We want a mini quadcopter for our toy range, for kids of 8 and up who fly in the living room or a calm garden. It will be sold as a four-inch drone, no camera, and we plan on 200,000 a year. It has to fit our carton, so at most 115 mm long, 115 mm wide and 31 mm high with everything fitted, and at most 30 g ready to fly. I want about 7 minutes of hover, and full thrust at least one and a half times the weight so it can catch itself. It pairs with our 2.4 GHz handset at 25 m and charges from the 5 V USB-C lead in the box within 90 minutes. Nothing may spin up while it's on the lead.

Kids will fly it into walls all day. A bump at 1 m/s, wherever it lands, shouldn't stop a propeller, and if something does jam a blade, the motors have to cut out by themselves. A parent should be able to swap a propeller, or whatever takes the knocks, without tools. The battery must stay out of reach without a screwdriver. Kids must also be able to tell nose from tail across a dim room. It sells in Europe and the US, so EN 71, EN 62115 and ASTM F963 apply. The look is ours: metallic green on top, black below, faceted, with our small triangle pattern.

Our contract factory is a typical toy maker. It has its own toolroom, moulding, die casting, stamping, spraying, pad printing, sewing, electronics assembly and packing, and buys motors, batteries, springs, fasteners, foam and cable sets from suppliers nearby. Send me a layout with your reasoning, and be straight about anything that falls short.

# The design

**What four inches and seven minutes ask for**

I take 25 g as the working mass. Hover then needs 25 / 4 = 6.3 g of thrust a rotor. The other load that matters is the wall: stopping 25 g from 1 m/s on a spring of 0.9 N/mm takes √(900 × 0.025) = 4.7 N.

The name limits the rotors. With the same gaps round the blades, a 44 mm propeller would still fit the 115 mm carton and hover on less power, but the craft would be 4.5 inches across. I choose 39 mm propellers on a 51 mm square. That leaves 12 mm between neighbouring tips and gives 103.6 mm over the guards.

**Rotors driven straight from the shaft**

Each propeller is pressed on a bought 6 × 14 mm coreless motor, with no gears. At hover it needs about 0.27 mN m at 24,000 rpm, against a rating of 0.3. At 0.9 A the 1.23 ohm winding leaves 3.7 − 1.1 = 2.6 V, so a motor that runs free at 50,000 rpm turns at 35,000. Thrust grows with the square of speed: (35 / 24)² = 2.1 times hover. Torque grows alike to 0.57 mN m, against a peak of 0.6. The motor's own two bushes carry the rotor.

Hover draws about 4 × 0.35 = 1.4 A, or 5 W. A 200 mAh cell would be flat in 8.6 minutes, so 7 minutes leaves nearly a fifth in reserve.

**Guards: arcs or full rings**

Full rings would close the blades in all round. At this section a ring weighs 0.44 g and a 91° arc 0.11 g, so four rings add 1.3 g before their extra struts, and neighbouring rings would overlap by 2 × 26.3 − 51 = 1.6 mm. Hover power rises with mass to the power 1.5, about 8%, and a 7.2-minute flight drops to 6.7. I take the arcs in this model, and their inner sides stay open to a child's fingers. Before release the guards must close all round and reach below the blades, flattened where two would overlap and fitted from above, since a ring can't slide up past its arm. A larger cell, still to be sized and charged faster in step, must win back the hover time within 30 g; above 25 × 0.3 / 0.27 = 28 g the motors must grow too. The blade tests must then show whether the top and bottom need bars too.

Each guard is a PA6 hoop, 1.5 × 1.7 mm, on two struts. The hoop lies just above the blades and is the widest thing on the craft, so a wall meets it first. The struts cross the blades' level 3.9 mm outside the tips. That gap is the spring's travel.

**One black frame that carries everything**

Two half shells could share the arms between them, but then two mouldings and their fit would set each motor's axis, and the green paint would need masking along every arm. I put the tray, arms and motor pods in one PA6 moulding. The canopy becomes a cover that can come off with the motors in place.

An arm is an upside-down channel, 3.8 mm wide and 4 mm high with 0.8 mm walls, and the motor leads run inside it. Each motor goes in from below and stops against a lip that takes the thrust. A foot closes over its tail and latches into the arm, so the motor is trapped. Landings pass through the can to the same lip.

**The cell below, behind screws**

With the cell on top of the board, reaching it would mean lifting the canopy off its four screws and loosening both lenses. Below, it needs a small cover on two screws. The pouch measures 17 × 32 × 5 mm. A 0.6 mm roof in the frame keeps it off the board, and a foam pad fills the 1.1 mm gap above it. If the cell swells by a tenth, the pad still has 0.6 mm.

**Materials and moulds**

At 200,000 a year every plastic piece is injection moulded.

- Frame, cover, guards, feet and propellers are PA6. The guard's latch strains by 1.5 × 0.7 × 0.5 / 4.65² = 2.4% each time it is lifted, about where ABS yields.
- The canopy is ABS, sprayed metallic green. Its triangles are formed along the draw.
- The lenses are PC, frosted at the nose and red at the tail.

Slots above the arms' ledges and a window under each guard's barb let the steel reach the hooks along the draw, without slides. The pad is die cut from self-adhesive foam.

**Board, wires and what is bought**

One 0.8 mm FR4 board lies flat on four posts, held by two screws. It carries the receiver, motion sensor, charger and four motor switches. Each motor's current is measured and held to a mean of 1.2 A, so four motors and the logic draw 4.9 A from a cell rated at 5 A. A rotor blocked for 0.2 s stops all four. The charging input also shuts the main switch, so the lead cuts the drives.

Motor leads leave the can's tail, climb a duct in the foot, pass along the arm between two jaws and end in keyed plugs on top of the board. The antenna is a quarter wave, 300 / 2.44 / 4 = 31 mm of wire, under the canopy. A white lamp shines through the nose and red ones through the tail.

Motors, cell, connectors, slide switch and eight 1.4 × 5 mm thread-forming screws are bought. Without the screws they weigh 13.6 g.

**Assembly and repair**

1. Push the motors up into the frame, pass their plugs through the floor windows, press the leads between the jaws and latch the feet.
2. Stick in the pad, screw down the finished board and press in the motor plugs.
3. Set both lenses, close the canopy and drive its four screws from below.
4. Plug in the cell, lay it in its bay and screw on the cover.
5. Slide the guards up their rails and press on the propellers. Anticlockwise propellers and their arms carry raised dots.

A fingernail frees a guard. For a motor, the propeller and the canopy come off, its plug is pulled, and a pin through the slot in the arm frees the foot.

**Against the brief**

- Size: met, 103.6 × 103.3 × 27.8 mm against 115 × 115 × 31 mm, a nominal four inches.
- Mass, 30 g: to be tested; I estimate 25 g.
- Hover, 7 minutes: to be tested; 7.2 expected.
- Thrust, 1.5 times weight: to be tested; 2.1 expected.
- Bump at 1 m/s: missed. With the clip's play and give, I expect a strut to touch the blade at about 3 N, or 3 / 4.7 = 0.6 m/s. Between the struts it should hold to about 5 N. Moist nylon halves the force. A chair leg can also pass between two guards and stop a blade directly.
- Cut-out on a jammed blade, and no start on the lead: designed in, to be tested.
- Range of 25 m: to be tested. Pairing with your handset is open too: I need its radio protocol to settle the receiver.
- Charge in 90 minutes: to be tested. 200 mAh at 0.2 A is an hour, plus the taper at the end.
- Swaps without tools: met for the guard; the propeller's pull-off force is to be tested.
- Cell behind screws: met, two screws.
- Nose from tail: white against red, to be tested in a dim room.
- Look: met, with a green canopy above black mouldings, facets and triangles.
- EN 71, EN 62115, ASTM F963: missed with the open arcs, as fingers can reach the blades from the inner sides and under the hoops. Once the guards close, all three are to be tested, and the blade tests matter most.
- 200,000 a year: the processes suit it, but the output isn't shown yet. Cavities and cycle times have to be worked out, first for the 4 × 200,000 = 800,000 guards and as many feet.

The guard is the weak spot. A flat wall met square on, from any side, touches two hoops near their ends, where I expect 5 to 6 N to spring a clip off its rail. The struts start to yield at about 5 N. Stiffer struts would hold longer but add mass at the rim. I chose to let the guard give and have the controller stop the motors. That misses the bump, so before release struts and clips must be made strong and stiff enough, even moist, to stop the craft from 1 m/s before a strut meets a blade. Their section has to be worked out. The model still has the open arcs, the weaker struts and clips, the 200 mAh cell and the present motors.

design.py (build123d, millimetres) builds the pieces and their assembly, and ends with product, the parts list, where each made piece names the folder of its shop programs. Its other words: bodies: what moves as one, the first standing still; joins: how the copies of a body hold; joints: a tree, each at 0 in the pose drawn; holds_by: the pair that keeps a setting, or hand, or load; stops: copies that meet at the end of a range; cables: drawn only; order: each copy with the way it comes from, and how far; show: about six seconds of the product at work; yearly: how many are made in a year; spec: the ratings, loads, sizes and flows of such a product; drives: what moves each axis; balances: it walks, flies, swims or balances. Part 1 of 2:

FILE: design.py
"""Four-inch toy quadcopter. The nose points to -y, the craft's left side to +x, and the feet stand on z = 0."""

import math
from functools import cache

from build123d import *


DRAFT = 1
PLAY = 0.2  # a side, between mouldings that only locate each other

# Rotors
ROTOR_SPACING = 51
FRONT_SWEEP, REAR_SWEEP = 36, 45  # of the arms, from the cross axis
PROP_HEADING = -45

# Motor: coreless 0614 with a 0.8 shaft
MOTOR_D, MOTOR_LENGTH, MOTOR_TOP = 6, 14, 20.4
SHAFT_D, SHAFT_OUT = 0.8, 4.3
MOTOR_BOTTOM = MOTOR_TOP - MOTOR_LENGTH
MOTOR_SEAT_R, SEAT_DRAFT = (MOTOR_D - 0.06) / 2, 0.55  # push fit
CRUSH_RIBS, CRUSH, CRUSH_RIB_R, CRUSH_RIB_LENGTH, CRUSH_RAMP = 3, 0.09, 0.5, 3.4, 0.6  # CRUSH is on the diameter
LEAD_IN = 0.3

# Body: levels, and the +x half of its plan from nose to tail
KEEL_Z, FLOOR_Z, SEAM_Z, TOP_Z = 7, 9.8, 13.6, 20.4
NOSE_Y, TAIL_Y, WAIST_X = -30.1, 25.6, 10.1
BODY_PLAN = [(3, NOSE_Y), (18.2, -22.4), (19, -16.3), (WAIST_X, -11), (WAIST_X, 6.2), (11.1, 6.5), (18.9, 14), (18.6, 19.4), (6, TAIL_Y)]
FRAME_WALL, SHELL_WALL = 0.8, 0.9
BODY_EDGE = 0.7  # blend on the canopy's outer edges and the tray's corners
FLOOR_TOP = FLOOR_Z + FRAME_WALL
STEP_X = 12.4  # outside this the rear shoulders' seam rises to the top of the arms
BAY_X, BAY_REAR = 8.9, 18.2
BAY_PLAN = [(7.6, -21.4), (BAY_X, -15), (BAY_X, BAY_REAR)]  # opening for the cell, and for a finger and thumb at its plug
ROOF_Z, ROOF_TOP, ROOF_FRONT, ROOF_REAR, ROOF_HAUNCH, BAY_WALL = 13.8, 14.4, -9, 17.3, 1.3, 0.7  # between the pouch and the board

# Arms and pods; a pod's own +x points outward along its arm
ARM_Z, ARM_TOP, ARM_WIDTH, ARM_LENGTH, ARM_BEVEL = 11, 15, 3.8, 12.4, 0.8
POD_R, POD_WAIST_Z, POD_TOP, POD_LIP_R = 3.9, 15.6, 21.2, 2
SLEEVE_R = 3.65
COLLAR_Z, WAVE_HALF = 9.6, 1.3  # the seam runs in an S from here on the inner side up to ARM_Z on the outer
WINDOWS, WINDOW_WIDTH, WINDOW_Z = 6, 1.3, 17.8
RAIL_NECK, RAIL_HEAD, RAIL_SHOULDER, RAIL_TOP = 1.6, 2.8, 4.2, 14  # T-rail inside the guard's clip: three widths and its top
RAIL_ROOT, RAIL_X0, RAIL_X1 = 4, 4.85, 5.65
CHANNEL_WIDTH, PLUG_WINDOW = ARM_WIDTH - 2 * FRAME_WALL, 3.8  # the window in the floor passes a motor's plug on edge
LEAD_GRIP_X, LEAD_GRIP_GAP = 8, 1  # jaws in the arm's channel that pinch the pair of leads
LEDGE_X, LEDGE_LENGTH, LEDGE_TOP, LEDGE_GAP = 4.85, 1, 11.9, 0.8  # for the foot's latch; the leads pass the gap one by one
PIP_D, PIP_HEIGHT, ARM_PIP_X, BLADE_PIP_X = 1, 0.2, 7.4, 4  # on the anticlockwise propellers and their arms

# Latches of foot and guard
LATCH_THICKNESS, FOOT_BARB, GUARD_BARB, BARB_RAMP, LATCH_PLAY = 0.7, 0.5, 0.5, 0.9, 0.25

# Foot
FOOT_CONE = [(0.4, 0), (1.65, 1.1), (2.85, 4), (3.8, 4.8)]
BAND_R, BAND_TOP = 4.1, 7.2  # step round the outer half of the collar
DUCT_WIDTH, DUCT_R, DUCT_SLIT = 1.5, 4.1, 0.55  # duct for the motor's leads
FOOT_LATCH_WIDTH = CHANNEL_WIDTH - 0.3
BULGE_HALF = FOOT_LATCH_WIDTH / 2 + DUCT_SLIT + LATCH_THICKNESS

GUARD_R, GUARD_TOP, GUARD_ARC = 26.3, 27.8, 91
HOOP_WIDTH, HOOP_HEIGHT = 1.5, 1.7
HOOP_Z = GUARD_TOP - HOOP_HEIGHT / 2
STRUT_ANGLE, STRUT_WIDTH, STRUT_DEPTH = 27, 1.6, 2.3  # a strut tapers from this depth at its elbow to the hoop's width
ELBOW_INSIDE_X, ELBOW_OUTSIDE_X, ELBOW_R = 17.9, 19.8, 4.4
GUARD_Z, GUARD_EDGE = ARM_Z - STRUT_DEPTH, 0.4
CLIP_PLAY, CLIP_GRIP = 0.05, 0.04  # a side along the arm, and tight across the rail's head
CLIP_X0, LIP_X, CLIP_BACK = RAIL_ROOT + CLIP_PLAY, RAIL_X0 - CLIP_PLAY, RAIL_X1 + CLIP_PLAY
CLIP_X1, CLIP_WIDTH, CLIP_TOP = CLIP_BACK + LATCH_THICKNESS, 4.7, 14.3
GUARD_LATCH_WIDTH, GUARD_LATCH_ROOT, GUARD_LATCH_RELIEF = 1.7, 9.6, 0.3  # the relief parts the latch's inner corners from the base
GUARD_LATCH_TAPER = 3  # of the latch and the window under its barb, where the mould's halves shut on each other

# Propeller; BLADE has radius, chord, blade angle and thickness at each station, for a pitch of 22 to 26 outside the root
PROP_D, BLADE_Z, BLADE_LAND = 39, 23.9, 0.3
HUB_R, HUB_Z, HUB_TOP = 1.75, 21.6, 25.6
HUB_BORE, HUB_FLATS, HUB_BORE_TOP = SHAFT_D + 0.04, SHAFT_D - 0.05, MOTOR_TOP + SHAFT_OUT  # three flats crush on the motor's 0.8 shaft
BLADE = [(0.8, 2.4, 32, 1), (4, 4.4, 30, 0.9), (7.5, 5.6, 25, 0.8), (11, 5.8, 19, 0.8), (14.5, 5.2, 15, 0.7), (17.5, 4, 13, 0.7), (PROP_D / 2, 1.8, 12, 0.6)]

# Canopy: each facet by three of its corners, on the +x side
CANOPY_DRAFT = 3
STRIP_X, CREASE_X, CREASE_Z, EAVE_X, EAVE_Z = 3, 6.2, 20.05, 9.7, 18.1
CROWN_FRONT, CROWN_REAR, TAIL_DROP = -8, 5, 1.2
BROW_Y, BROW_Z, BROW_X, BROW_DEPTH = -27.3, 17.9, 4.8, 0.4
BROW = [(0, NOSE_Y + 0.2, BROW_Z), (STRIP_X, NOSE_Y + 0.2, BROW_Z), (0, BROW_Y, TOP_Z)]
BROW_PANEL = [(2.7, 0.6), (4.3, 3.2)]  # across, and up the brow's slope
FLANK = [(10.3, -11.5, 17.4), (7.4, -27.7, 17.4), (9.6, -11.5, 18.6)]
CHEEK = [(STRIP_X, NOSE_Y + 0.2, BROW_Z), (BROW_X, BROW_Y, 20.3), (7.6, -27.7, 17.3)]
STRIP = [
    [(0, BROW_Y, TOP_Z), (STRIP_X, BROW_Y, TOP_Z), (0, CROWN_REAR, TOP_Z)],
    [(0, CROWN_REAR, TOP_Z), (STRIP_X, CROWN_REAR, TOP_Z), (0, TAIL_Y, TOP_Z - TAIL_DROP)],
]
BEVELS = [
    [(STRIP_X, CROWN_REAR, TOP_Z), (STRIP_X, BROW_Y, TOP_Z), (CREASE_X, CROWN_REAR, CREASE_Z)],
    [(STRIP_X, CROWN_REAR, TOP_Z), (CREASE_X, CROWN_REAR, CREASE_Z), (STRIP_X, TAIL_Y, TOP_Z - TAIL_DROP)],
    [(CREASE_X, CROWN_REAR, CREASE_Z), (CREASE_X, CROWN_FRONT, CREASE_Z), (EAVE_X, CROWN_REAR, EAVE_Z)],
    [(CREASE_X, CROWN_REAR, CREASE_Z), (EAVE_X, CROWN_REAR, EAVE_Z), (CREASE_X, TAIL_Y, CREASE_Z - TAIL_DROP)],
    [(CREASE_X, CROWN_FRONT, CREASE_Z), (EAVE_X, CROWN_FRONT, EAVE_Z), (BROW_X, BROW_Y, 20.2)],
]
FRONT_SHOULDER = [[(EAVE_X, -12, 17.6), (19, -16.3, 15.9), (7.4, -27.7, 17.3)]]
FRONT_CAP = [[(14, -18, 17.3), (19, -16.3, 16.3), (18.2, -22.4, 16.3)], [(14.4, -17, 16.7), (12.6, -25, 16.7), (14.9, -17, 17.3)], [(14, -13.6, 16.2), (19, -16.6, 15.9), (14, -16.8, 17.3)]]
REAR_SHOULDER = [[(EAVE_X, 8, 18), (EAVE_X, 22, 17.4), (18.7, 16.5, 16.4)], [(11.1, 6.5, 17.2), (18.9, 14, 15.8), (10.2, 7.2, 18)], [(18.6, 19.4, 15.9), (8, 24.6, 17), (17.6, 18.6, 16.5)]]
DIMPLE_ROWS, VENT_ROWS = (3.7, 5.25), (6.9, 8.3)
PATTERN_PITCH, PATTERN_REAR, PATTERN_COUNT = 2.8, 22.6, 18
TRIANGLE_BASE, TRIANGLE_HEIGHT, DIMPLE_DEPTH = 1.8, 1.15, 0.3

# Lenses
NOSE_LENS_WIDTH, NOSE_LENS_TOP, LENS_CORNER, LENS_WALL, LENS_PLAY = 3.8, 17.3, 0.4, 1, 0.15
NOSE_LENS_Y = NOSE_Y + 0.25
TAIL_LENS_WIDTH, TAIL_LENS_TOP, TAIL_LENS_Y = 10, 17.9, TAIL_Y - 0.25
EAR_X, EAR_WIDTH, EAR_Z, EAR_HEIGHT = 4.9, 1.6, 15.9, 1.6  # the tail lens's ears

# Cell cover: the +x half of its rim, and how far each edge leans in at the keel
COVER_PLAN = [(2.9, NOSE_Y + 0.1), (7.2, -27.8), (9.7, -16), (9.7, 22), (7.6, 24.6), (5.9, TAIL_Y - 0.1)]
COVER_LEAN, COVER_RIM, COVER_WALL = [3.2, 1.8, 1.7, 1.1, 1.6, 2.4, 2.8], 0.5, 0.7
STOP_THICKNESS, STOP_TOP, STOP_GAP = 0.7, 10.8, 6  # ribs at the cell's ends; its leads pass the gap in the front one

# Cell: lithium-polymer pouch 501730, 32 long with its protection circuit
CELL_WIDTH, CELL_LENGTH, CELL_HEIGHT, CELL_EDGE, CELL_Y, CELL_PLAY = 17, 32, 5, 1.5, 1, 0.3
CELL_TAPE, TAPE_HEIGHT = 5, 3.5
CELL_Z = KEEL_Z + COVER_WALL
PAD_WIDTH, PAD_LENGTH, PAD_THICKNESS, PAD_CORNER = 10, 16, 1.5, 1.5  # squeezed to 1.1 by a new cell, to 0.6 by one that has swollen a tenth

# Flight board and what it carries
BOARD_Z, BOARD_THICKNESS, BOARD_CORNER = 14.6, 0.8, 0.6
BOARD_TOP = BOARD_Z + BOARD_THICKNESS
BOARD_PLAN = [(3.6, -27.65), (8.2, -25.3), (8.2, -14), (8.8, -12), (8.8, 22.5), (5.3, 24.25)]
CELL_SOCKET_Y, SOCKET_MOUTH, SOCKET_HEIGHT, PLUG_NOSE, PLUG_GRIP = -22.6, 4.2, 2, 4.5, 1.6
MOTOR_SOCKET_X, FRONT_SOCKET_Y, REAR_SOCKET_Y = 5.3, -17.2, 15.4
MOTOR_PLUG_WIDTH, MOTOR_PLUG_LENGTH, MOTOR_PLUG_BACK, MOTOR_PLUG_Z, MOTOR_PLUG_TOP, MOTOR_PLUG_PITCH = 3.2, 3.4, 2, 0.3, 1.55, 1.2
USB_WIDTH, USB_HEIGHT, USB_LENGTH = 8.94, 3.26, 6.8  # USB Type-C receptacle, its mouth flush with the tail
USB_Y, USB_Z = TAIL_Y - USB_LENGTH / 2, BOARD_Z - USB_HEIGHT / 2
USB_LEGS = [(side * 4.32, y) for y in (-3, 0.8) for side in (1, -1)]
SWITCH_X, SWITCH_Y, SWITCH_TRAVEL, LEVER_WIDTH, LEVER_Z = 6.65, -2.4, 1.5, 1.3, 0.7  # in the left flank
SWITCH_PEGS, PEG_D, PEG_HOLE_D = [(side * 1.5, 0.33) for side in (1, -1)], 0.75, 0.9
SWITCH_SLOT = LEVER_WIDTH + SWITCH_TRAVEL + 2 * LEAD_IN
TAIL_LAMP_X, TAIL_LAMP_Y = 2.1, 22.9
ANTENNA_AT = (-6.6, 2.6)  # a pad on the top side
LEAD_D, CELL_LEAD_D = 0.55, 1

# Screws: thread-forming 1.4 x 5, each with two diameters of full thread in its boss
SCREW_D, SCREW_LENGTH, SCREW_HEAD_D = 1.4, 5, 2.7
PILOT_D, CLEAR_D, COUNTERBORE_D, BOSS_D = 1.1, 1.8, 3.2, 3
SHELL_SCREWS = [(side * x, y) for x, y in ((10.4, -21.4), (11.5, 18.4)) for side in (1, -1)]
POST_FRONT, POST_REAR, REAR_POST_X = -23.6, 20, 6.6
BOARD_SCREWS = [(-6, POST_FRONT), (REAR_POST_X, POST_REAR)]
COVER_SCREWS = [(5.7, POST_FRONT), (-REAR_POST_X, POST_REAR)]
SHELL_BOSS_Z, SHELL_PILOT_TOP = ARM_Z + FRAME_WALL, ARM_Z + SCREW_LENGTH + 0.5
COVER_SEAT_Z = 8.7

# name, signs of x and y, heading of the arm, sense of rotation seen from above
ROTORS = [("front left", 1, -1, -FRONT_SWEEP, -1), ("front right", -1, -1, 180 + FRONT_SWEEP, 1), ("rear right", -1, 1, 180 - REAR_SWEEP, -1), ("rear left", 1, 1, REAR_SWEEP, 1)]
PODS = [Location((sx * ROTOR_SPACING / 2, sy * ROTOR_SPACING / 2, 0), (0, 0, heading)) for _, sx, sy, heading, _ in ROTORS]
MOTOR_SOCKETS = [Location((sx * MOTOR_SOCKET_X, FRONT_SOCKET_Y if sy < 0 else REAR_SOCKET_Y, BOARD_TOP), (0, 0, 90 - 90 * sx)) for _, sx, sy, _, _ in ROTORS]
SWITCH_PLACE = Location((SWITCH_X, SWITCH_Y, BOARD_TOP), (0, 0, -90))
ON_FLOOR = (Align.CENTER, Align.CENTER, Align.MIN)


def lean(height, angle=DRAFT):
    return abs(height) * math.tan(math.radians(angle))


def both_sides(half):
    """A whole outline, anticlockwise, from its +x half."""
    return [*half, *[(-x, y) for x, y in reversed(half)]]


def inset(outline, by):
    """An anticlockwise outline moved inward, with mitred corners."""
    moved = []
    for before, corner, after in zip(outline[-1:] + outline[:-1], outline, outline[1:] + outline[:1]):
        a, b = [(Vector(q) - Vector(p)).normalized() for p, q in ((before, corner), (corner, after))]
        way = Vector(-a.Y - b.Y, a.X + b.X) / (1 + a.dot(b))
        moved.append((corner[0] + by * way.X, corner[1] + by * way.Y))
    return moved


def drafted(outline, z0, z1, angle=DRAFT):
    """The outline at z0, drawn out to z1 and narrowing by the draft angle."""
    with BuildPart() as prism:
        for z, points in ((z0, outline), (z1, inset(outline, lean(z1 - z0, angle)))):
            with BuildSketch(Plane.XY.offset(z)):
                Polygon(*points, align=None)
        loft(ruled=True)
    return prism.part


def turned(profile):
    """A solid of revolution about z from (radius, z) corners."""
    with BuildPart() as solid:
        with BuildSketch(Plane.XZ):
            Polygon(*profile, align=None)
        revolve(axis=Axis.Z)
    return solid.part


def slab(profile, width):
    """A plate about the xz plane from (x, z) corners."""
    with BuildPart() as plate:
        with BuildSketch(Plane.XZ):
            Polygon(*profile, align=None)
        extrude(amount=width / 2, both=True)
    return plate.part


def pip(z):
    """A raised dot whose top lies on that level."""
    r = PIP_D / 2
    return turned([(0, z - 3 * PIP_HEIGHT), (r + 0.1, z - 3 * PIP_HEIGHT), (r - 0.1, z), (0, z)])


def facet(corners, side=1):
    """The plane through three corners, facing up."""
    a, b, c = [Vector(side * x, y, z) for x, y, z in corners]
    normal = (b - a).cross(c - a)
    return Plane(a, z_dir=normal if normal.Z > 0 else -normal)


def roofed(x0, x1, y0, y1, planes):
    """A block over that rectangle, cut down to the planes."""
    with BuildPart() as block:
        with Locations((min(x0, x1), y0, FLOOR_Z)):
            Box(abs(x1 - x0), y1 - y0, TOP_Z, align=Align.MIN)
        for plane in planes:
            split(bisect_by=plane, keep=Keep.BOTTOM)
    return block.part


# ---------------------------------------------------------------- frame


def wave(up):
    """All that lies above or below the S-shaped seam between a pod and its foot."""
    reach, far = POD_R + 2, POD_TOP + 1 if up else -1
    with BuildPart() as side:
        with BuildSketch(Plane.XZ):
            with BuildLine():
                Spline((-WAVE_HALF, COLLAR_Z), (WAVE_HALF, ARM_Z), tangents=[(1, 0), (1, 0)])
                Polyline((WAVE_HALF, ARM_Z), (reach, ARM_Z), (reach, far), (-reach, far), (-reach, COLLAR_Z), (-WAVE_HALF, COLLAR_Z))
            make_face()
        extrude(amount=reach, both=True)
    return side.part


def arm_bar(half_width, z0, z1, bevel, start, end):
    """A bar along an arm, from start to end inward of the pod's axis, with drafted sides and bevelled top edges."""
    top = half_width - lean(z1 - bevel - z0)
    with BuildPart() as bar:
        with BuildSketch(Plane.YZ.offset(-end)):
            Polygon(*both_sides([(half_width, z0), (top, z1 - bevel), (top - bevel, z1)]), align=None)
        extrude(amount=end - start)
    return bar.part


def rail_plan():
    """The guard's T-rail on a flat shoulder; the clip's lips run in the grooves between shoulder and head."""
    neck, head, shoulder = RAIL_NECK / 2, RAIL_HEAD / 2, RAIL_SHOULDER / 2
    half = [(MOTOR_D / 2 - 0.2, -shoulder), (RAIL_ROOT, -shoulder), (RAIL_ROOT, -neck), (RAIL_X0, -neck), (RAIL_X0, -head), (RAIL_X1, -head)]
    return [*half, *[(x, -y) for x, y in reversed(half)]]


def crush_ribs(z):
    """Ribs round a motor's seat from that level up, with a ramp at each end and none on the leads' side."""
    r, top = CRUSH_RIB_R, z + CRUSH_RIB_LENGTH
    with BuildPart() as ribs:
        with PolarLocations((MOTOR_D - CRUSH) / 2 + r, CRUSH_RIBS):
            add(turned([(0, z), (r / 2, z), (r, z + CRUSH_RAMP), (r, top - CRUSH_RAMP), (r / 2, top), (0, top)]))
    return ribs.part


def latch_window():
    """The slot in an arm's top over the ledges for the foot's latch. A pin pushed down it frees the foot."""
    with BuildPart() as window:
        with Locations((-LEDGE_X, 0, LEDGE_TOP)):
            Box(LEDGE_LENGTH, CHANNEL_WIDTH, ARM_TOP - LEDGE_TOP, align=(Align.MAX, Align.CENTER, Align.MIN))
    return window.part


@cache
def pod_core():
    """The motor's seat and the channel for the leads under the arm. The sleeve's fingers grip the top of the can, and ribs its middle."""
    top = MOTOR_SEAT_R - 0.01
    mouth = top + lean(MOTOR_TOP - COLLAR_Z - LEAD_IN, SEAT_DRAFT)
    with BuildPart() as jaws:
        with BuildSketch(Plane.YZ.offset(-LEAD_GRIP_X)):
            Polygon((LEAD_GRIP_GAP / 2, ARM_TOP), (LEAD_GRIP_GAP / 2, ARM_Z + 0.8), (LEAD_GRIP_GAP / 2 + 0.8, ARM_Z), (ARM_WIDTH / 2, ARM_Z), (ARM_WIDTH / 2, ARM_TOP), align=None)
        extrude(amount=-FRAME_WALL)
        with BuildSketch(Plane.YZ.offset(-LEDGE_X)):
            Polygon((LEDGE_GAP / 2, LEDGE_TOP), (LEDGE_GAP / 2, ARM_Z + 0.2), (LEDGE_GAP / 2 + 0.2, ARM_Z), (ARM_WIDTH / 2, ARM_Z), (ARM_WIDTH / 2, LEDGE_TOP), align=None)
        extrude(amount=-LEDGE_LENGTH)
        mirror(about=Plane.XZ)
    with BuildPart() as core:
        add(turned([(0, KEEL_Z), (mouth + 0.2, KEEL_Z), (mouth + 0.2, COLLAR_Z), (mouth, COLLAR_Z + LEAD_IN), (top, MOTOR_TOP), (POD_LIP_R, MOTOR_TOP), (POD_LIP_R, POD_TOP), (0, POD_TOP)]))
        add(arm_bar(CHANNEL_WIDTH / 2 + lean(ARM_Z - KEEL_Z), KEEL_Z, ARM_TOP - FRAME_WALL, 0.4, 0, ARM_LENGTH))
        add(arm_bar(CHANNEL_WIDTH / 2 + lean(ARM_Z - KEEL_Z), KEEL_Z, ARM_Z, 0.1, ARM_LENGTH, ARM_LENGTH + PLUG_WINDOW))
        add(crush_ribs(ARM_Z), mode=Mode.SUBTRACT)
        add(jaws.part, mode=Mode.SUBTRACT)
    return core.part


@cache
def pod():
    """A motor pod with its arm, before it is cored."""
    with BuildPart() as windows:
        with BuildSketch(Plane.XY.offset(WINDOW_Z)):
            with PolarLocations(0, WINDOWS):
                Polygon((0, 0), (2 * SLEEVE_R, -WINDOW_WIDTH), (2 * SLEEVE_R, WINDOW_WIDTH), align=None)
            Circle(MOTOR_SEAT_R - 0.1, mode=Mode.SUBTRACT)
        extrude(amount=POD_TOP - WINDOW_Z)
    with BuildPart() as part:
        add(turned([(0, COLLAR_Z), (POD_R - lean(ARM_Z - COLLAR_Z), COLLAR_Z), (POD_R, ARM_Z), (POD_R - 0.08, POD_WAIST_Z - 0.4), (SLEEVE_R + 0.06, POD_WAIST_Z), (SLEEVE_R, POD_TOP - 0.7), (SLEEVE_R - 0.6, POD_TOP), (0, POD_TOP)]))
        add(wave(up=False), mode=Mode.SUBTRACT)
        add(windows.part, mode=Mode.SUBTRACT)
        with BuildSketch(Plane.XY.offset(ARM_Z)):
            Polygon(*rail_plan(), align=None)
        extrude(amount=RAIL_TOP - ARM_Z)
        add(arm_bar(ARM_WIDTH / 2, ARM_Z, ARM_TOP, ARM_BEVEL, 2, ARM_LENGTH))
    return part.part


def rear_steps(play=0):
    """Where the frame's wall stands above the seam."""
    with BuildPart() as steps:
        with Locations(*[(side * (STEP_X + 5), TAIL_Y / 2, SEAM_Z) for side in (1, -1)]):
            Box(10 + 2 * play, TAIL_Y, ARM_TOP - SEAM_Z + play / 2, align=ON_FLOOR)
    return steps.part


def end_opening(y, width, z0, z1, depth):
    """A notch through the wall at the nose or the tail, from outside to that depth."""
    with BuildPart() as notch:
        with Locations((0, y, z0)):
            Box(width, 2 * depth, z1 - z0, align=ON_FLOOR)
    return notch.part


def usb_port(play):
    """The room of the charging socket's shell where it passes the tail."""
    with BuildPart() as port:
        with BuildSketch(Plane.XZ.offset(-TAIL_Y)):
            with Locations((0, USB_Z)):
                SlotOverall(USB_WIDTH + 2 * play, USB_HEIGHT + 2 * play)
        extrude(amount=1.3, both=True)
    return port.part


def switch_slot(width, top):
    """A notch in the left flank, from the seam up, where the switch's lever comes out."""
    with BuildPart() as slot:
        with Locations((WAIST_X, SWITCH_Y, SEAM_Z)):
            Box(3, width, top - SEAM_Z, align=ON_FLOOR)
    return slot.part


def bay_arch(half, end):
    """A bar along the cell's bay, from the roof's front to that end, with the +x half of its section."""
    with BuildPart() as arch:
        with BuildSketch(Plane.XZ.offset(-ROOF_FRONT)):
            Polygon(*both_sides(half), align=None)
        extrude(amount=ROOF_FRONT - end)
    return arch.part


def bay_room():
    """The room for the cell under the roof."""
    side = BAY_X - lean(ROOF_Z - ROOF_HAUNCH - FLOOR_TOP)
    return bay_arch([(BAY_X, FLOOR_Z), (BAY_X, FLOOR_TOP), (side, ROOF_Z - ROOF_HAUNCH), (side - ROOF_HAUNCH, ROOF_Z)], ROOF_REAR)


def shell_screw_hole():
    return turned([(0, FLOOR_Z), (COUNTERBORE_D / 2, FLOOR_Z), (COUNTERBORE_D / 2, ARM_Z), (CLEAR_D / 2, ARM_Z), (CLEAR_D / 2, SHELL_BOSS_Z), (0, SHELL_BOSS_Z)])


def post_hole():
    """A pilot through a board post, with a lead-in at each end."""
    r = PILOT_D / 2
    return turned([(0, FLOOR_Z), (r + 0.2, FLOOR_Z), (r, FLOOR_Z + LEAD_IN), (r, BOARD_Z - LEAD_IN), (r + 0.2, BOARD_Z), (0, BOARD_Z)])


@cache
def make_frame():
    """The black tray with its four arms and pods; it carries all else."""
    outline = both_sides(BODY_PLAN)
    room = drafted(inset(outline, FRAME_WALL + lean(ARM_TOP - ARM_Z)), ARM_TOP, FLOOR_TOP)
    with BuildPart() as arm_roots:
        with BuildSketch(Plane.XY.offset(FLOOR_Z + 0.4)):
            with Locations(*PODS):
                Rectangle(ARM_LENGTH, ARM_WIDTH, align=(Align.MAX, Align.CENTER))
        extrude(amount=ARM_Z - FLOOR_Z - 0.4)
        add(drafted(inset(outline, FRAME_WALL / 2), FLOOR_Z, SEAM_Z), mode=Mode.INTERSECT)
    with BuildPart() as above_seam:
        with Locations((0, 0, SEAM_Z)):
            Box(ROTOR_SPACING, 3 * TAIL_Y, ARM_TOP - SEAM_Z + 1, align=ON_FLOOR)
        add(rear_steps(), mode=Mode.SUBTRACT)
    with BuildPart() as frame:
        # tray
        add(drafted(outline, ARM_Z, ARM_TOP))
        add(drafted(outline, ARM_Z, FLOOR_Z, 3))
        fillet([edge for edge in frame.edges() if edge.bounding_box().size.Z > 1 and abs(abs(edge.center().X) - WAIST_X) > 0.3], BODY_EDGE)
        add(room, mode=Mode.SUBTRACT)
        add(above_seam.part, mode=Mode.SUBTRACT)
        with BuildSketch(Plane.XY.offset(FLOOR_Z)):
            Polygon(*both_sides(BAY_PLAN), align=None)
        extrude(amount=FRAME_WALL, mode=Mode.SUBTRACT)
        # arch over the cell: it takes the pad's push and a crash, and keeps the pouch off the board
        wall = BAY_X + BAY_WALL
        add(bay_arch([(wall, FLOOR_TOP), (wall - lean(SEAM_Z - FLOOR_TOP), SEAM_Z), (BAY_X - 0.1, SEAM_Z), (BAY_X - 0.9, ROOF_TOP)], ROOF_REAR))
        add(bay_room(), mode=Mode.SUBTRACT)
        # tongue that shuts the canopy's notch under the switch's lever
        with Locations((0, SWITCH_Y, 0)):
            outside, inside = WAIST_X - lean(SEAM_Z - ARM_Z), WAIST_X - FRAME_WALL - 0.1
            add(slab([(inside, SEAM_Z), (outside, SEAM_Z), (outside - lean(BOARD_TOP - SEAM_Z, CANOPY_DRAFT), BOARD_TOP), (inside, BOARD_TOP)], SWITCH_SLOT - 2 * LENS_PLAY))
        # arms and pods
        add(arm_roots.part)
        with Locations(*PODS):
            add(pod())
            add(pod_core(), mode=Mode.SUBTRACT)
            add(latch_window(), mode=Mode.SUBTRACT)
        with Locations(*[place * Pos(-ARM_PIP_X, 0) for place in PODS[1::2]]):
            add(pip(ARM_TOP + PIP_HEIGHT))
        # notch for the nose lens with a rib behind it, and a cradle for the charging socket in the tail
        add(end_opening(NOSE_Y, NOSE_LENS_WIDTH + 2 * LENS_PLAY, FLOOR_TOP, ARM_TOP, 1.2), mode=Mode.SUBTRACT)
        add(usb_port(LENS_PLAY), mode=Mode.SUBTRACT)
        add(end_opening(TAIL_Y, USB_WIDTH + 2 * LENS_PLAY, USB_Z, ARM_TOP, 1.3), mode=Mode.SUBTRACT)
        with Locations((0, NOSE_LENS_Y + 2 * LENS_WALL + LENS_PLAY, FLOOR_TOP)):
            Box(NOSE_LENS_WIDTH, FRAME_WALL, 1.5, align=(Align.CENTER, Align.MIN, Align.MIN))
        # four posts under the board: two take the board's screws from above, two the cover's from below
        with Locations(*[(x, y, 0) for x, y in BOARD_SCREWS + COVER_SCREWS]):
            add(turned([(0, FLOOR_TOP), (BOSS_D / 2 + lean(BOARD_Z - FLOOR_TOP), FLOOR_TOP), (BOSS_D / 2, BOARD_Z), (0, BOARD_Z)]))
            add(post_hole(), mode=Mode.SUBTRACT)
        # four cups that locate the canopy's bosses
        with Locations(*[(x, y, 0) for x, y in SHELL_SCREWS]):
            r, rim = BOSS_D / 2 + PLAY, SHELL_BOSS_Z + 0.5
            add(turned([(0, FLOOR_TOP), (r + 0.75, FLOOR_TOP), (r + 0.7, rim), (r + 0.15, rim), (r, rim - LEAD_IN), (r, SHELL_BOSS_Z), (0, SHELL_BOSS_Z)]))
            add(shell_screw_hole(), mode=Mode.SUBTRACT)
    return frame.part


# ---------------------------------------------------------------- canopy


def spine_planes(below):
    """The spine's facets, moved inward. The wall is thicker behind the brow's sunk panel."""
    planes = [*map(facet, STRIP), *[facet(corners, side) for corners in (*BEVELS, FLANK, CHEEK) for side in (1, -1)]]
    return [*[plane.offset(-below) for plane in planes], facet(BROW).offset(-below - (BROW_DEPTH if below == SHELL_WALL else 0))]


@cache
def canopy_body(wall=0):
    """The canopy as a solid, or with wall the room inside it."""
    outline = inset(both_sides(BODY_PLAN), lean(SEAM_Z - ARM_Z) + wall)
    with BuildPart() as body:
        add(roofed(-12, 12, NOSE_Y - 1, TAIL_Y + 1, spine_planes(wall)))
        for side in (1, -1):
            for facets, x0, y0, y1 in ((FRONT_SHOULDER, 4, NOSE_Y - 1, CROWN_FRONT), (FRONT_CAP, 11, -26, -12), (REAR_SHOULDER, 7, CROWN_REAR, TAIL_Y + 1)):
                add(roofed(side * x0, side * 20, y0, y1, [facet(corners, side).offset(-wall) for corners in facets]))
        add(drafted(outline, SEAM_Z, TOP_Z + 1, CANOPY_DRAFT), mode=Mode.INTERSECT)
    return body.part


def triangles(rows, first_row):
    """Prisms on staggered rows of triangles, which close in toward the nose as the spine narrows."""
    narrowing = (CREASE_X - BROW_X) / (CROWN_FRONT - BROW_Y)
    flank = facet(FLANK).offset(-SHELL_WALL / 2)
    with BuildPart() as prisms:
        with BuildSketch(Plane.XY.offset(BOARD_TOP + 0.5)):
            for row, x0 in enumerate(rows, first_row):
                for k in range(PATTERN_COUNT):
                    y = PATTERN_REAR - PATTERN_PITCH * (k + row % 2 / 2)
                    x = x0 - narrowing * max(CROWN_FRONT - y, 0)
                    if y > BROW_Y + 2 and flank.to_local_coords(Vector(x + TRIANGLE_HEIGHT / 2, y, EAVE_Z)).Z < 0:
                        for side in (1, -1):
                            base, tip = side * (x - TRIANGLE_HEIGHT / 2), side * (x + TRIANGLE_HEIGHT / 2)
                            Polygon((base, y + side * TRIANGLE_BASE / 2), (base, y - side * TRIANGLE_BASE / 2), (tip, y), align=None)
        extrude(amount=TOP_Z - BOARD_TOP)
    return prisms.part


@cache
def canopy_skin():
    """The solid canopy with its blended edges, its dimples and the sunk panel in its brow."""
    with BuildPart() as dimples:
        add(triangles(DIMPLE_ROWS, 0))
        add(roofed(-12, 12, NOSE_Y - 1, TAIL_Y + 1, spine_planes(DIMPLE_DEPTH)), mode=Mode.SUBTRACT)
    with BuildPart() as panel:
        with BuildSketch(Plane(BROW[0], x_dir=(1, 0, 0), z_dir=facet(BROW).z_dir)):
            Polygon(*both_sides(BROW_PANEL), align=None)
        extrude(amount=-BROW_DEPTH, taper=45)
    with BuildPart() as skin:
        add(canopy_body(BODY_EDGE))
        offset(amount=BODY_EDGE, kind=Kind.ARC)
        split(bisect_by=Plane.XY.offset(SEAM_Z), keep=Keep.TOP)
        add(dimples.part, mode=Mode.SUBTRACT)
        add(panel.part, mode=Mode.SUBTRACT)
    return skin.part


def rim_steps():
    """Where the canopy's rim rises over the frame's rear steps and its front arms."""
    with BuildPart() as steps:
        add(rear_steps(PLAY))
        with Locations(*PODS[:2]):
            add(arm_bar(ARM_WIDTH / 2 + PLAY, ARM_Z, ARM_TOP + PLAY / 2, ARM_BEVEL, 2, ARM_LENGTH + PLAY))
    return steps.part


@cache
def make_canopy():
    """The green shell: a patterned spine between four shoulders."""
    with BuildPart() as canopy:
        add(canopy_skin())
        add(canopy_body(SHELL_WALL), mode=Mode.SUBTRACT)
        add(triangles(VENT_ROWS, 2), mode=Mode.SUBTRACT)
        # the rim clears the frame, both lenses and the switch's lever
        add(rim_steps(), mode=Mode.SUBTRACT)
        add(end_opening(NOSE_Y, NOSE_LENS_WIDTH + 2 * LENS_PLAY, SEAM_Z, NOSE_LENS_TOP + LENS_PLAY, 2), mode=Mode.SUBTRACT)
        add(end_opening(TAIL_Y, TAIL_LENS_WIDTH + 2 * LENS_PLAY, SEAM_Z, TAIL_LENS_TOP + LENS_PLAY, 1.4), mode=Mode.SUBTRACT)
        add(switch_slot(SWITCH_SLOT, BOARD_TOP + 2 * LEVER_Z + 0.1), mode=Mode.SUBTRACT)
        # two ribs behind the tail lens's ears, each with a lead-in
        face, root = TAIL_LENS_Y - 2 * LENS_WALL - 0.1, TAIL_LENS_TOP + 0.8
        with Locations(*[Location((side * (EAR_X - 0.3), 0, 0), (0, 0, 90)) for side in (1, -1)]):
            add(slab([(face - 1.8, root), (face - 1.2, EAR_Z + 0.2), (face - 0.4, EAR_Z + 0.2), (face, EAR_Z + 0.6), (face, root)], SHELL_WALL))
        # screw bosses; each pilot ends in a cone over the screw's point
        with Locations(*[(x, y, 0) for x, y in SHELL_SCREWS]):
            r, pilot, root = BOSS_D / 2, PILOT_D / 2, SHELL_PILOT_TOP + 0.2
            add(turned([(0, SHELL_BOSS_Z), (r, SHELL_BOSS_Z), (r + lean(root - SHELL_BOSS_Z), root), (0, root)]))
            add(turned([(0, SHELL_BOSS_Z), (pilot + 0.2, SHELL_BOSS_Z), (pilot, SHELL_BOSS_Z + LEAD_IN), (pilot, SHELL_PILOT_TOP - 0.5), (0.2, SHELL_PILOT_TOP), (0, SHELL_PILOT_TOP)]), mode=Mode.SUBTRACT)
    return canopy.part


# ---------------------------------------------------------------- cell cover


@cache
def cover_body(wall=0):
    """The keel as a solid, or with wall the room inside it."""
    outline, leans = both_sides(COVER_PLAN), COVER_LEAN + COVER_LEAN[-2:0:-1]
    with BuildPart() as body:
        with BuildSketch(Plane.XY.offset(KEEL_Z + wall)):
            Polygon(*inset(outline, wall), align=None)
        extrude(amount=FLOOR_Z - KEEL_Z - wall)
        for start, end, inward in zip(outline[-1:] + outline[:-1], outline, leans):
            along = (Vector(end) - Vector(start)).normalized()
            outward = Vector(along.Y, -along.X, -inward / (FLOOR_Z - COVER_RIM - KEEL_Z))
            split(bisect_by=Plane((*start, FLOOR_Z - COVER_RIM), z_dir=outward).offset(-wall), keep=Keep.BOTTOM)
    return body.part


@cache
def cover_screw_holes():
    """Two counterbored holes. The front one lies in the sloping side, and is open toward it."""
    with BuildPart() as holes:
        with Locations(*[(x, y, 0) for x, y in COVER_SCREWS]):
            add(turned([(0, KEEL_Z), (COUNTERBORE_D / 2, KEEL_Z), (COUNTERBORE_D / 2, COVER_SEAT_Z), (CLEAR_D / 2, COVER_SEAT_Z), (CLEAR_D / 2, FLOOR_Z), (0, FLOOR_Z)]))
        with Locations((*COVER_SCREWS[0], KEEL_Z)):
            Box(COUNTERBORE_D, COUNTERBORE_D, COVER_SEAT_Z - KEEL_Z, align=(Align.MIN, Align.CENTER, Align.MIN))
    return holes.part


@cache
def make_cell_cover():
    """The faceted keel under the cell. Its ribs stop the cell at both ends and locate it in the frame's bay; turned round, they land on the floor and the cell."""
    reach, width = CELL_LENGTH / 2 + CELL_PLAY + STOP_THICKNESS / 2, BAY_X - PLAY
    with BuildSketch() as stops:
        with Locations((0, CELL_Y + reach)):
            Rectangle(2 * width, STOP_THICKNESS)
        with Locations((0, CELL_Y - reach)):
            Rectangle(2 * (width - PLAY), STOP_THICKNESS)
            Rectangle(STOP_GAP, STOP_THICKNESS, mode=Mode.SUBTRACT)
    with BuildPart() as inside:
        with BuildSketch(Plane.XY.offset(KEEL_Z)):
            with Locations(*COVER_SCREWS):
                Circle(COUNTERBORE_D / 2 + COVER_WALL)
            with Locations(COVER_SCREWS[0]):
                Rectangle(COUNTERBORE_D, COUNTERBORE_D + 2 * COVER_WALL, align=(Align.MIN, Align.CENTER))
            add(stops.sketch)
        extrude(amount=FLOOR_Z - KEEL_Z)
        add(cover_body(COVER_WALL / 2), mode=Mode.INTERSECT)
    with BuildPart() as cover:
        add(cover_body())
        add(cover_body(COVER_WALL), mode=Mode.SUBTRACT)
        add(inside.part)
        with BuildSketch(Plane.XY.offset(FLOOR_Z)):
            add(stops.sketch)
        extrude(amount=STOP_TOP - FLOOR_Z, taper=2)
        add(cover_screw_holes(), mode=Mode.SUBTRACT)
    return cover.part


# ---------------------------------------------------------------- foot, guard, propeller


@cache
def foot_core():
    """The motor's seat in a foot, the room for its leads below, their duct up the inner side, and the pocket in which the latch stands."""
    seat = MOTOR_D / 2 + 0.05
    with BuildPart() as core:
        add(turned([(0, 1), (0.9, 1.4), (2.1, 4.2), (2.55, 4.9), (2.6, MOTOR_BOTTOM), (seat, MOTOR_BOTTOM), (seat + lean(ARM_Z - 2 * LEAD_IN - MOTOR_BOTTOM), ARM_Z - 2 * LEAD_IN), (seat + LEAD_IN, ARM_Z), (0, ARM_Z)]))
        add(crush_ribs(MOTOR_BOTTOM - CRUSH_RAMP), mode=Mode.SUBTRACT)
        add(drafted([(-DUCT_R, -DUCT_WIDTH / 2), (0, -DUCT_WIDTH / 2), (0, DUCT_WIDTH / 2), (-DUCT_R, DUCT_WIDTH / 2)], ARM_Z, 4) & slab([(0, 4.3), (0, ARM_Z), (-DUCT_R - 1, ARM_Z), (-DUCT_R - 1, 6.3), (-2.4, 4.3)], 4))
        with Locations((DUCT_SLIT - DUCT_R, 0, BAND_TOP)):
            Box(DUCT_SLIT + LATCH_THICKNESS, FOOT_LATCH_WIDTH + 2 * DUCT_SLIT, ARM_Z - BAND_TOP, align=(Align.MAX, Align.CENTER, Align.MIN))
    return core.part


@cache
def make_foot():
    """A cap on the motor's tail, which passes a landing through the can to the pod's lip. The back of its duct rises as a latch
    into the arm and hooks over two ledges, so that the motor is trapped. The latch is 5 long and bends 0.5."""
    back = DUCT_R + LATCH_THICKNESS
    plan = [(-back, -FOOT_LATCH_WIDTH / 2), (0.5 - back, -BULGE_HALF), (0, -BULGE_HALF), (0, BULGE_HALF), (0.5 - back, BULGE_HALF), (-back, FOOT_LATCH_WIDTH / 2)]
    (cone_r, cone_z), slope = FOOT_CONE[2], 0.6
    tip, catch = LEDGE_X + FOOT_BARB, LEDGE_TOP + LATCH_PLAY
    with BuildPart() as bulge:
        add(drafted(plan, BAND_TOP, 3))
        add(drafted(plan, BAND_TOP, COLLAR_Z - PLAY, SEAT_DRAFT))
        add(turned([(0, cone_z - 0.4), (cone_r - 0.4, cone_z - 0.4), (cone_r + 2.6, cone_z - 0.4 + 3 * slope), (cone_r + 2.6, ARM_Z), (0, ARM_Z)]), mode=Mode.INTERSECT)
    with BuildPart() as band:
        add(turned([(0, cone_z), (cone_r, cone_z), (BAND_R - 0.05, cone_z + 1), (BAND_R, BAND_TOP), (0, BAND_TOP)]))
        Box(POD_R + 0.05, 2 * BAND_R + 1, BAND_TOP, align=(Align.MIN, Align.CENTER, Align.MIN), mode=Mode.INTERSECT)
    with BuildPart() as foot:
        add(turned([(0, 0), *FOOT_CONE, (POD_R, BAND_TOP), (POD_R - lean(ARM_Z - BAND_TOP, SEAT_DRAFT), ARM_Z), (0, ARM_Z)]))
        add(wave(up=True), mode=Mode.SUBTRACT)
        add(band.part)
        add(bulge.part)
        add(foot_core(), mode=Mode.SUBTRACT)
        add(slab([(-DUCT_R, BAND_TOP), (-DUCT_R, catch + BARB_RAMP - 0.2), (-DUCT_R - 0.2, catch + BARB_RAMP), (0.1 - back, catch + BARB_RAMP), (-tip, catch + 0.15), (-tip, catch), (-back, catch), (-back, BAND_TOP)], FOOT_LATCH_WIDTH))
    return foot.part


@cache
def guard_strut():
    """A strut in the xz plane: a level run, an elbow, and a riser that tapers into the hoop."""
    start, inside_top, outside_top = CLIP_X0 + 1.2, (GUARD_R - HOOP_WIDTH + 0.1, HOOP_Z), (GUARD_R - 0.1, HOOP_Z)
    with BuildPart() as strut:
        with BuildSketch(Plane.XZ):
            with BuildLine():
                FilletPolyline((start, ARM_Z), (ELBOW_INSIDE_X, ARM_Z), inside_top, radius=ELBOW_R)
                FilletPolyline((start, GUARD_Z), (ELBOW_OUTSIDE_X, GUARD_Z), outside_top, radius=ELBOW_R + STRUT_DEPTH)
                Line((start, ARM_Z), (start, GUARD_Z))
                Line(inside_top, outside_top)
            make_face()
        extrude(amount=STRUT_WIDTH / 2, both=True)
        fillet([edge for edge in strut.edges() if edge.length > STRUT_DEPTH + 1], GUARD_EDGE)
    return strut.part


def latch_slab(profile):
    """A plate from (x, z) corners that is as wide as the guard's latch at its root, and narrows upward."""
    half, back = GUARD_LATCH_WIDTH / 2 + lean(GUARD_LATCH_ROOT - GUARD_Z, GUARD_LATCH_TAPER), CLIP_X1 + 1
    with BuildPart() as plate:
        add(slab(profile, CLIP_WIDTH))
        add(drafted([(LIP_X, -half), (back, -half), (back, half), (LIP_X, half)], GUARD_Z, CLIP_TOP + 2, GUARD_LATCH_TAPER), mode=Mode.INTERSECT)
    return plate.part


def barb_window():
    """The opening under the barb of the guard's latch, down through the clip's base."""
    return latch_slab([(LIP_X, GUARD_Z), (CLIP_BACK, GUARD_Z), (CLIP_BACK, RAIL_TOP + LATCH_PLAY), (LIP_X, RAIL_TOP + LATCH_PLAY)])


@cache
def make_guard():
    """A hoop on two struts. The clip's two cheeks slide up the pod's T-rail and carry the knocks. The latch between them hooks over the rail's top:
    it is 4.7 long and bends 0.5. A fingernail lifts it, and the guard slides off."""
    half, slot, gap = CLIP_WIDTH / 2, (RAIL_HEAD - CLIP_GRIP) / 2, RAIL_NECK / 2 + 2 * CLIP_PLAY
    tip, catch, mouth = RAIL_X1 - GUARD_BARB, RAIL_TOP + LATCH_PLAY, CLIP_TOP - LEAD_IN
    with BuildPart() as cheeks:
        add(drafted([(CLIP_X0, -half), (CLIP_X1, -half), (CLIP_X1, half), (CLIP_X0, half)], ARM_Z, CLIP_TOP, SEAT_DRAFT))
        with BuildSketch(Plane.YZ):
            Polygon(*both_sides([(gap, ARM_Z), (gap, mouth), (gap + 0.2, CLIP_TOP)]), align=None)
        extrude(amount=LIP_X, mode=Mode.SUBTRACT)
        with BuildSketch(Plane.YZ.offset(LIP_X)):
            Polygon(*both_sides([(slot, ARM_Z), (slot, mouth), (slot + 0.15, CLIP_TOP)]), align=None)
        extrude(amount=CLIP_X1 - LIP_X, mode=Mode.SUBTRACT)
    with BuildPart() as guard:
        with BuildSketch(Plane.XZ.rotated((0, 0, -GUARD_ARC / 2))):
            with Locations((GUARD_R - HOOP_WIDTH / 2, HOOP_Z)):
                RectangleRounded(HOOP_WIDTH, HOOP_HEIGHT, GUARD_EDGE)
        revolve(axis=Axis.Z, revolution_arc=GUARD_ARC)
        with PolarLocations(0, 2, -STRUT_ANGLE, 4 * STRUT_ANGLE):
            add(guard_strut())
        # base, on which the rail stops, with a pocket for the latch's root
        with BuildSketch(Plane.XY.offset(GUARD_Z)) as base:
            side = [(CLIP_X0, -half - 0.9), (CLIP_X0 + 0.8, -half - 1.3), (CLIP_X1 + 0.7, -half - 0.9)]
            Polygon(*side, *[(x, -y) for x, y in reversed(side)], align=None)
            fillet(base.vertices(), GUARD_EDGE)
        extrude(amount=STRUT_DEPTH)
        with Locations((CLIP_BACK - GUARD_LATCH_RELIEF, 0, GUARD_LATCH_ROOT)):
            Box(3, 2 * slot, ARM_Z - GUARD_LATCH_ROOT, align=(Align.MIN, Align.CENTER, Align.MIN), mode=Mode.SUBTRACT)
        add(barb_window(), mode=Mode.SUBTRACT)
        add(cheeks.part)
        add(latch_slab([(CLIP_BACK, GUARD_LATCH_ROOT), (CLIP_X1, GUARD_LATCH_ROOT), (CLIP_X1 - 0.05, catch + BARB_RAMP), (CLIP_BACK + 0.1, catch + BARB_RAMP), (tip, catch + 0.15), (tip, catch), (CLIP_BACK, catch)]))
    return guard.part


def blade_edges(chord, angle, sense):
    """(y, z) of the trailing and the leading edge of the blade along +x."""
    y, z = sense * chord / 2 * math.cos(math.radians(angle)), chord / 2 * math.sin(math.radians(angle))
    return Vector(-y, BLADE_Z - z), Vector(y, BLADE_Z + z)


def hub_bore():
    """A blind bore with three flats, which give way into the clear corners between them."""
    with BuildPart() as bore:
        with BuildSketch(Plane.XY.offset(HUB_Z)):
            Circle(HUB_BORE / 2)
            RegularPolygon(HUB_FLATS / 2, CRUSH_RIBS, major_radius=False, mode=Mode.INTERSECT)
        extrude(amount=HUB_BORE_TOP - HUB_Z)
        add(turned([(0, HUB_Z), (HUB_BORE / 2 + 0.2, HUB_Z), (HUB_FLATS / 2 - 0.05, HUB_Z + LEAD_IN + 0.1), (0, HUB_Z + LEAD_IN + 0.1)]))
    return bore.part


def propeller(sense):
    """Two twisted blades, flat below and arched above; sense 1 lifts when it turns anticlockwise seen from above."""
    land = Vector(0, BLADE_LAND / 2)
    with BuildPart() as blade:
        for radius, chord, angle, thickness in BLADE:
            trail, lead = blade_edges(chord, angle, sense)
            with BuildSketch(Plane.YZ.offset(radius)):
                with BuildLine():
                    Polyline(trail + land, trail - land, lead - land, lead + land)
                    ThreePointArc(lead + land, Vector(0, BLADE_Z + thickness) - land, trail + land)
                make_face()
        loft()
    with BuildPart() as prop:
        with BuildSketch(Plane.XZ):
            with BuildLine():
                Polyline((0.6, HUB_TOP), (0, HUB_TOP), (0, HUB_Z), (HUB_R - 0.4, HUB_Z), (HUB_R, HUB_Z + 0.9), (HUB_R, HUB_TOP - 0.5))
                TangentArc((0.6, HUB_TOP), (HUB_R, HUB_TOP - 0.5), tangent=(1, 0))
            make_face()
        revolve(axis=Axis.Z)
        with PolarLocations(0, 2):
            add(blade.part)
        if sense > 0:
            with PolarLocations(BLADE_PIP_X, 2):
                add(pip(BLADE_Z + BLADE[1][3] - BLADE_LAND / 2 + 1.5 * PIP_HEIGHT))
        add(hub_bore(), mode=Mode.SUBTRACT)
    return prop.part


@cache
def make_propeller_cw():
    return propeller(-1)


@cache
def make_propeller_ccw():
    return propeller(1)


# ---------------------------------------------------------------- lenses, board, pad


@cache
def make_nose_lens():
    """A frosted pane; its flange lies between the wall and a rib. The face is on y = 0."""
    with BuildPart() as lens:
        Box(NOSE_LENS_WIDTH, LENS_WALL, NOSE_LENS_TOP - FLOOR_TOP, align=(Align.CENTER, Align.MIN, Align.MIN))
        fillet(lens.edges().filter_by(Axis.Y), LENS_CORNER)
        with Locations((0, LENS_WALL, 0)):
            Box(NOSE_LENS_WIDTH + 1.4, LENS_WALL, NOSE_LENS_TOP - FLOOR_TOP - 1.1, align=(Align.CENTER, Align.MIN, Align.MIN))
    return lens.part


@cache
def make_tail_lens():
    """A red pane in front of the tail lamps, arched over the charging socket. Its ears lie between
    the canopy's wall and two ribs, and the board's edge backs its foot"""
    with BuildPart() as lens:
        Box(TAIL_LENS_WIDTH, LENS_WALL, TAIL_LENS_TOP - SEAM_Z, align=(Align.CENTER, Align.MAX, Align.MIN))
        with Locations((0, -TAIL_LENS_Y, -SEAM_Z)):
            add(usb_port(LENS_PLAY / 3), mode=Mode.SUBTRACT)
        with Locations(*[(side * EAR_X, -LENS_WALL, EAR_Z - SEAM_Z) for side in (1, -1)]):
            Box(EAR_WIDTH, LENS_WALL, EAR_HEIGHT, align=(Align.CENTER, Align.MAX, Align.MIN))
    return lens.part


@cache
def board_outline():
    with BuildSketch() as outline:
        Polygon(*both_sides(BOARD_PLAN), align=None)
        fillet(outline.vertices(), BOARD_CORNER)
    return outline.sketch


@cache
def make_flight_board():
    with BuildPart() as board:
        extrude(board_outline(), amount=BOARD_THICKNESS)
        with Locations(*BOARD_SCREWS):
            Hole(CLEAR_D / 2)
        with Locations(*[(SWITCH_X + y, SWITCH_Y - x) for x, y in SWITCH_PEGS]):
            Hole(PEG_HOLE_D / 2)
        with BuildSketch():
            with Locations(*[(x, USB_Y + y) for x, y in USB_LEGS]):
                SlotOverall(1.2, 0.6, rotation=90)
        extrude(amount=BOARD_THICKNESS, mode=Mode.SUBTRACT)
    return board.part

@cache
def make_cell_pad():
    with BuildPart() as pad:
        with BuildSketch():
            RectangleRounded(PAD_WIDTH, PAD_LENGTH, PAD_CORNER)
        extrude(amount=PAD_THICKNESS)
    return pad.part


# ---------------------------------------------------------------- bought parts


@cache
def make_motor_stator():
    """Can, end cap with the brush deck, and the inner sleeve with its tubular magnet and two sintered bushes. The tail is on z = 0."""
    r, top, bush = MOTOR_D / 2, MOTOR_LENGTH, SHAFT_D / 2 + 0.02
    with BuildPart() as stator:
        add(turned([(0, 0), (r - 0.15, 0), (r, 0.15), (r, top - 0.3), (r - 0.3, top), (1.2, top), (1.2, top + 0.4), (bush, top + 0.4), (bush, 1), (0, 1)]))
        # room for the commutator and the coil cup, and the relief between the bushes
        add(turned([(bush, 1), (1.4, 1), (1.4, 1.9), (r - 0.35, 1.9), (r - 0.35, top - 0.4), (1.1, top - 0.4), (1.1, top - 1.4), (2.1, top - 1.4), (2.1, 3.6), (bush, 3.6)]), mode=Mode.SUBTRACT)
        add(turned([(0, 4.8), (0.7, 4.8), (0.7, top - 1), (0, top - 1)]), mode=Mode.SUBTRACT)
    return stator.part


@cache
def make_motor_rotor():
    """Shaft, commutator and self-supporting coil cup."""
    r, cup, tip = SHAFT_D / 2, MOTOR_LENGTH - 1.2, MOTOR_LENGTH + SHAFT_OUT
    with BuildPart() as rotor:
        add(turned([(0, 1.02), (r, 1.02), (r, 1.2), (0.75, 1.2), (0.75, 2.6), (2.5, 2.6), (2.5, cup), (2.22, cup), (2.22, 3.3), (0.75, 3.3), (0.75, 3.56), (r, 3.56), (r, tip - 0.1), (r - 0.1, tip), (0, tip)]))
    return rotor.part


@cache
def make_cell():
    """The pouch, and the taped end toward the nose that holds its protection circuit and its leads."""
    with BuildPart() as cell:
        with Locations((0, CELL_TAPE / 2, 0)):
            Box(CELL_WIDTH, CELL_LENGTH - CELL_TAPE, CELL_HEIGHT, align=ON_FLOOR)
        fillet(cell.edges(), CELL_EDGE)
        with BuildSketch(Plane.XZ.offset(CELL_LENGTH / 2)):
            with Locations((0, CELL_HEIGHT / 2)):
                RectangleRounded(CELL_WIDTH - 1, TAPE_HEIGHT, 1)
        extrude(amount=-CELL_TAPE - 2 * CELL_EDGE)
    return cell.part


@cache
def make_cell_socket():
    """Molex Pico-Lock 205338-0002, 2.0 pitch, side entry, hanging under the board."""
    with BuildPart() as socket:
        with Locations((0, SOCKET_MOUTH, 0)):
            Box(8, 7, SOCKET_HEIGHT, align=(Align.CENTER, Align.MAX, Align.MAX))
        with Locations((0, SOCKET_MOUTH, -SOCKET_HEIGHT / 2)):
            Box(6, PLUG_NOSE, 1.4, align=(Align.CENTER, Align.MAX, Align.CENTER), mode=Mode.SUBTRACT)
        with Locations((0, SOCKET_MOUTH, -SOCKET_HEIGHT)):
            Box(1.2, PLUG_NOSE, 0.4, align=(Align.CENTER, Align.MAX, Align.MIN), mode=Mode.SUBTRACT)
    return socket.part


@cache
def make_cell_plug():
    """The keyed Pico-Lock plug on the cell's leads; the origin is that of its socket."""
    with BuildPart() as plug:
        with Locations((0, SOCKET_MOUTH, -SOCKET_HEIGHT / 2)):
            Box(6.04, PLUG_NOSE, 1.4, align=(Align.CENTER, Align.MAX, Align.CENTER))
            Box(6.4, PLUG_GRIP, 1.8, align=(Align.CENTER, Align.MIN, Align.CENTER))
        with Locations((0, SOCKET_MOUTH, 0.1 - SOCKET_HEIGHT)):
            Box(1, PLUG_NOSE, 0.4, align=(Align.CENTER, Align.MAX, Align.MIN))
    return plug.part


def motor_plug_body(grow):
    """A motor's plug, with the keyway in its nose. The leads leave toward +x."""
    with BuildPart() as plug:
        with BuildSketch(Plane.XY.offset(MOTOR_PLUG_Z)):
            with Locations((MOTOR_PLUG_BACK - MOTOR_PLUG_LENGTH / 2, 0)):
                Rectangle(MOTOR_PLUG_LENGTH + grow, MOTOR_PLUG_WIDTH + grow)
            with Locations((MOTOR_PLUG_BACK - MOTOR_PLUG_LENGTH, 0)):
                Rectangle(1, 0.4, mode=Mode.SUBTRACT)
        extrude(amount=MOTOR_PLUG_TOP - MOTOR_PLUG_Z)
    return plug.part


@cache
def make_motor_socket():
    """Molex Pico-EZmate 78171-0002, 1.2 pitch; its plug is pressed in from above."""
    with BuildPart() as socket:
        with Locations((0.25, 0, 0)):
            Box(4.5, 4.2, 1.4, align=ON_FLOOR)
        add(motor_plug_body(0), mode=Mode.SUBTRACT)
        with Locations((MOTOR_PLUG_BACK, 0, MOTOR_PLUG_Z + 0.2)):
            Box(2, MOTOR_PLUG_PITCH + 0.8, 1, align=ON_FLOOR, mode=Mode.SUBTRACT)
    return socket.part


@cache
def make_motor_plug():
    """The keyed Pico-EZmate plug that comes crimped on a motor's leads; the origin is that of its socket."""
    return motor_plug_body(0.04)


@cache
def make_charging_socket():
    """GCT USB4125, USB Type-C for power only, hanging under the board on four soldered legs."""
    with BuildPart() as socket:
        with BuildSketch(Plane.XZ):
            with Locations((0, -USB_HEIGHT / 2)):
                SlotOverall(USB_WIDTH, USB_HEIGHT)
        extrude(amount=USB_LENGTH / 2, both=True)
        with Locations(*[(x, y, -USB_HEIGHT / 2) for x, y in USB_LEGS]):
            Box(0.25, 0.8, USB_HEIGHT / 2 + 1, align=ON_FLOOR)
        with BuildSketch(Plane.XZ.offset(-USB_LENGTH / 2)):
            with Locations((0, -USB_HEIGHT / 2)):
                SlotOverall(8.34, 2.56)
        extrude(amount=6.2, mode=Mode.SUBTRACT)
        with Locations((0, USB_LENGTH / 2 - 6.2, -USB_HEIGHT / 2)):
            Box(6.69, 4.45, 0.7, align=(Align.CENTER, Align.MIN, Align.CENTER))
    return socket.part


@cache
def make_switch_body():
    """Two pegs locate it in the board and take the finger's push. The lever points to +y."""
    with BuildPart() as body:
        with Locations((0, 0.3, 0)):
            Box(6.7, 2.6, 2 * LEVER_Z, align=ON_FLOOR)
        with Locations(*SWITCH_PEGS):
            Cylinder(PEG_D / 2, 0.5, align=(Align.CENTER, Align.CENTER, Align.MAX))
        with Locations((0, 0.4, LEVER_Z)):
            Box(2.6 + SWITCH_TRAVEL, 1.6, 1, mode=Mode.SUBTRACT)
        with Locations((0, 1.4, LEVER_Z)):
            Box(LEVER_WIDTH + 0.2 + SWITCH_TRAVEL, 0.4, 1, mode=Mode.SUBTRACT)
    return body.part


@cache
def make_switch_slider():
    with BuildPart() as slider:
        with Locations((0, 0.4, LEVER_Z)):
            Box(2.6, 1.54, 0.94)
            Box(LEVER_WIDTH, 3.7, 0.94, align=(Align.CENTER, Align.MIN, Align.CENTER))
    return slider.part


@cache
def make_screw():
    r, head = SCREW_D / 2, SCREW_HEAD_D / 2
    with BuildPart() as screw:
        add(turned([(0, -SCREW_LENGTH), (0.15, -SCREW_LENGTH), (r, 1.1 - SCREW_LENGTH), (r, 0), (head, 0), (head, 0.65), (head - 0.4, 1.15), (0, 1.15)]))
        with BuildSketch(Plane.XY.offset(1.15)):
            Rectangle(1.5, 0.35)
            Rectangle(0.35, 1.5)
        extrude(amount=-0.6, mode=Mode.SUBTRACT)
    return screw.part
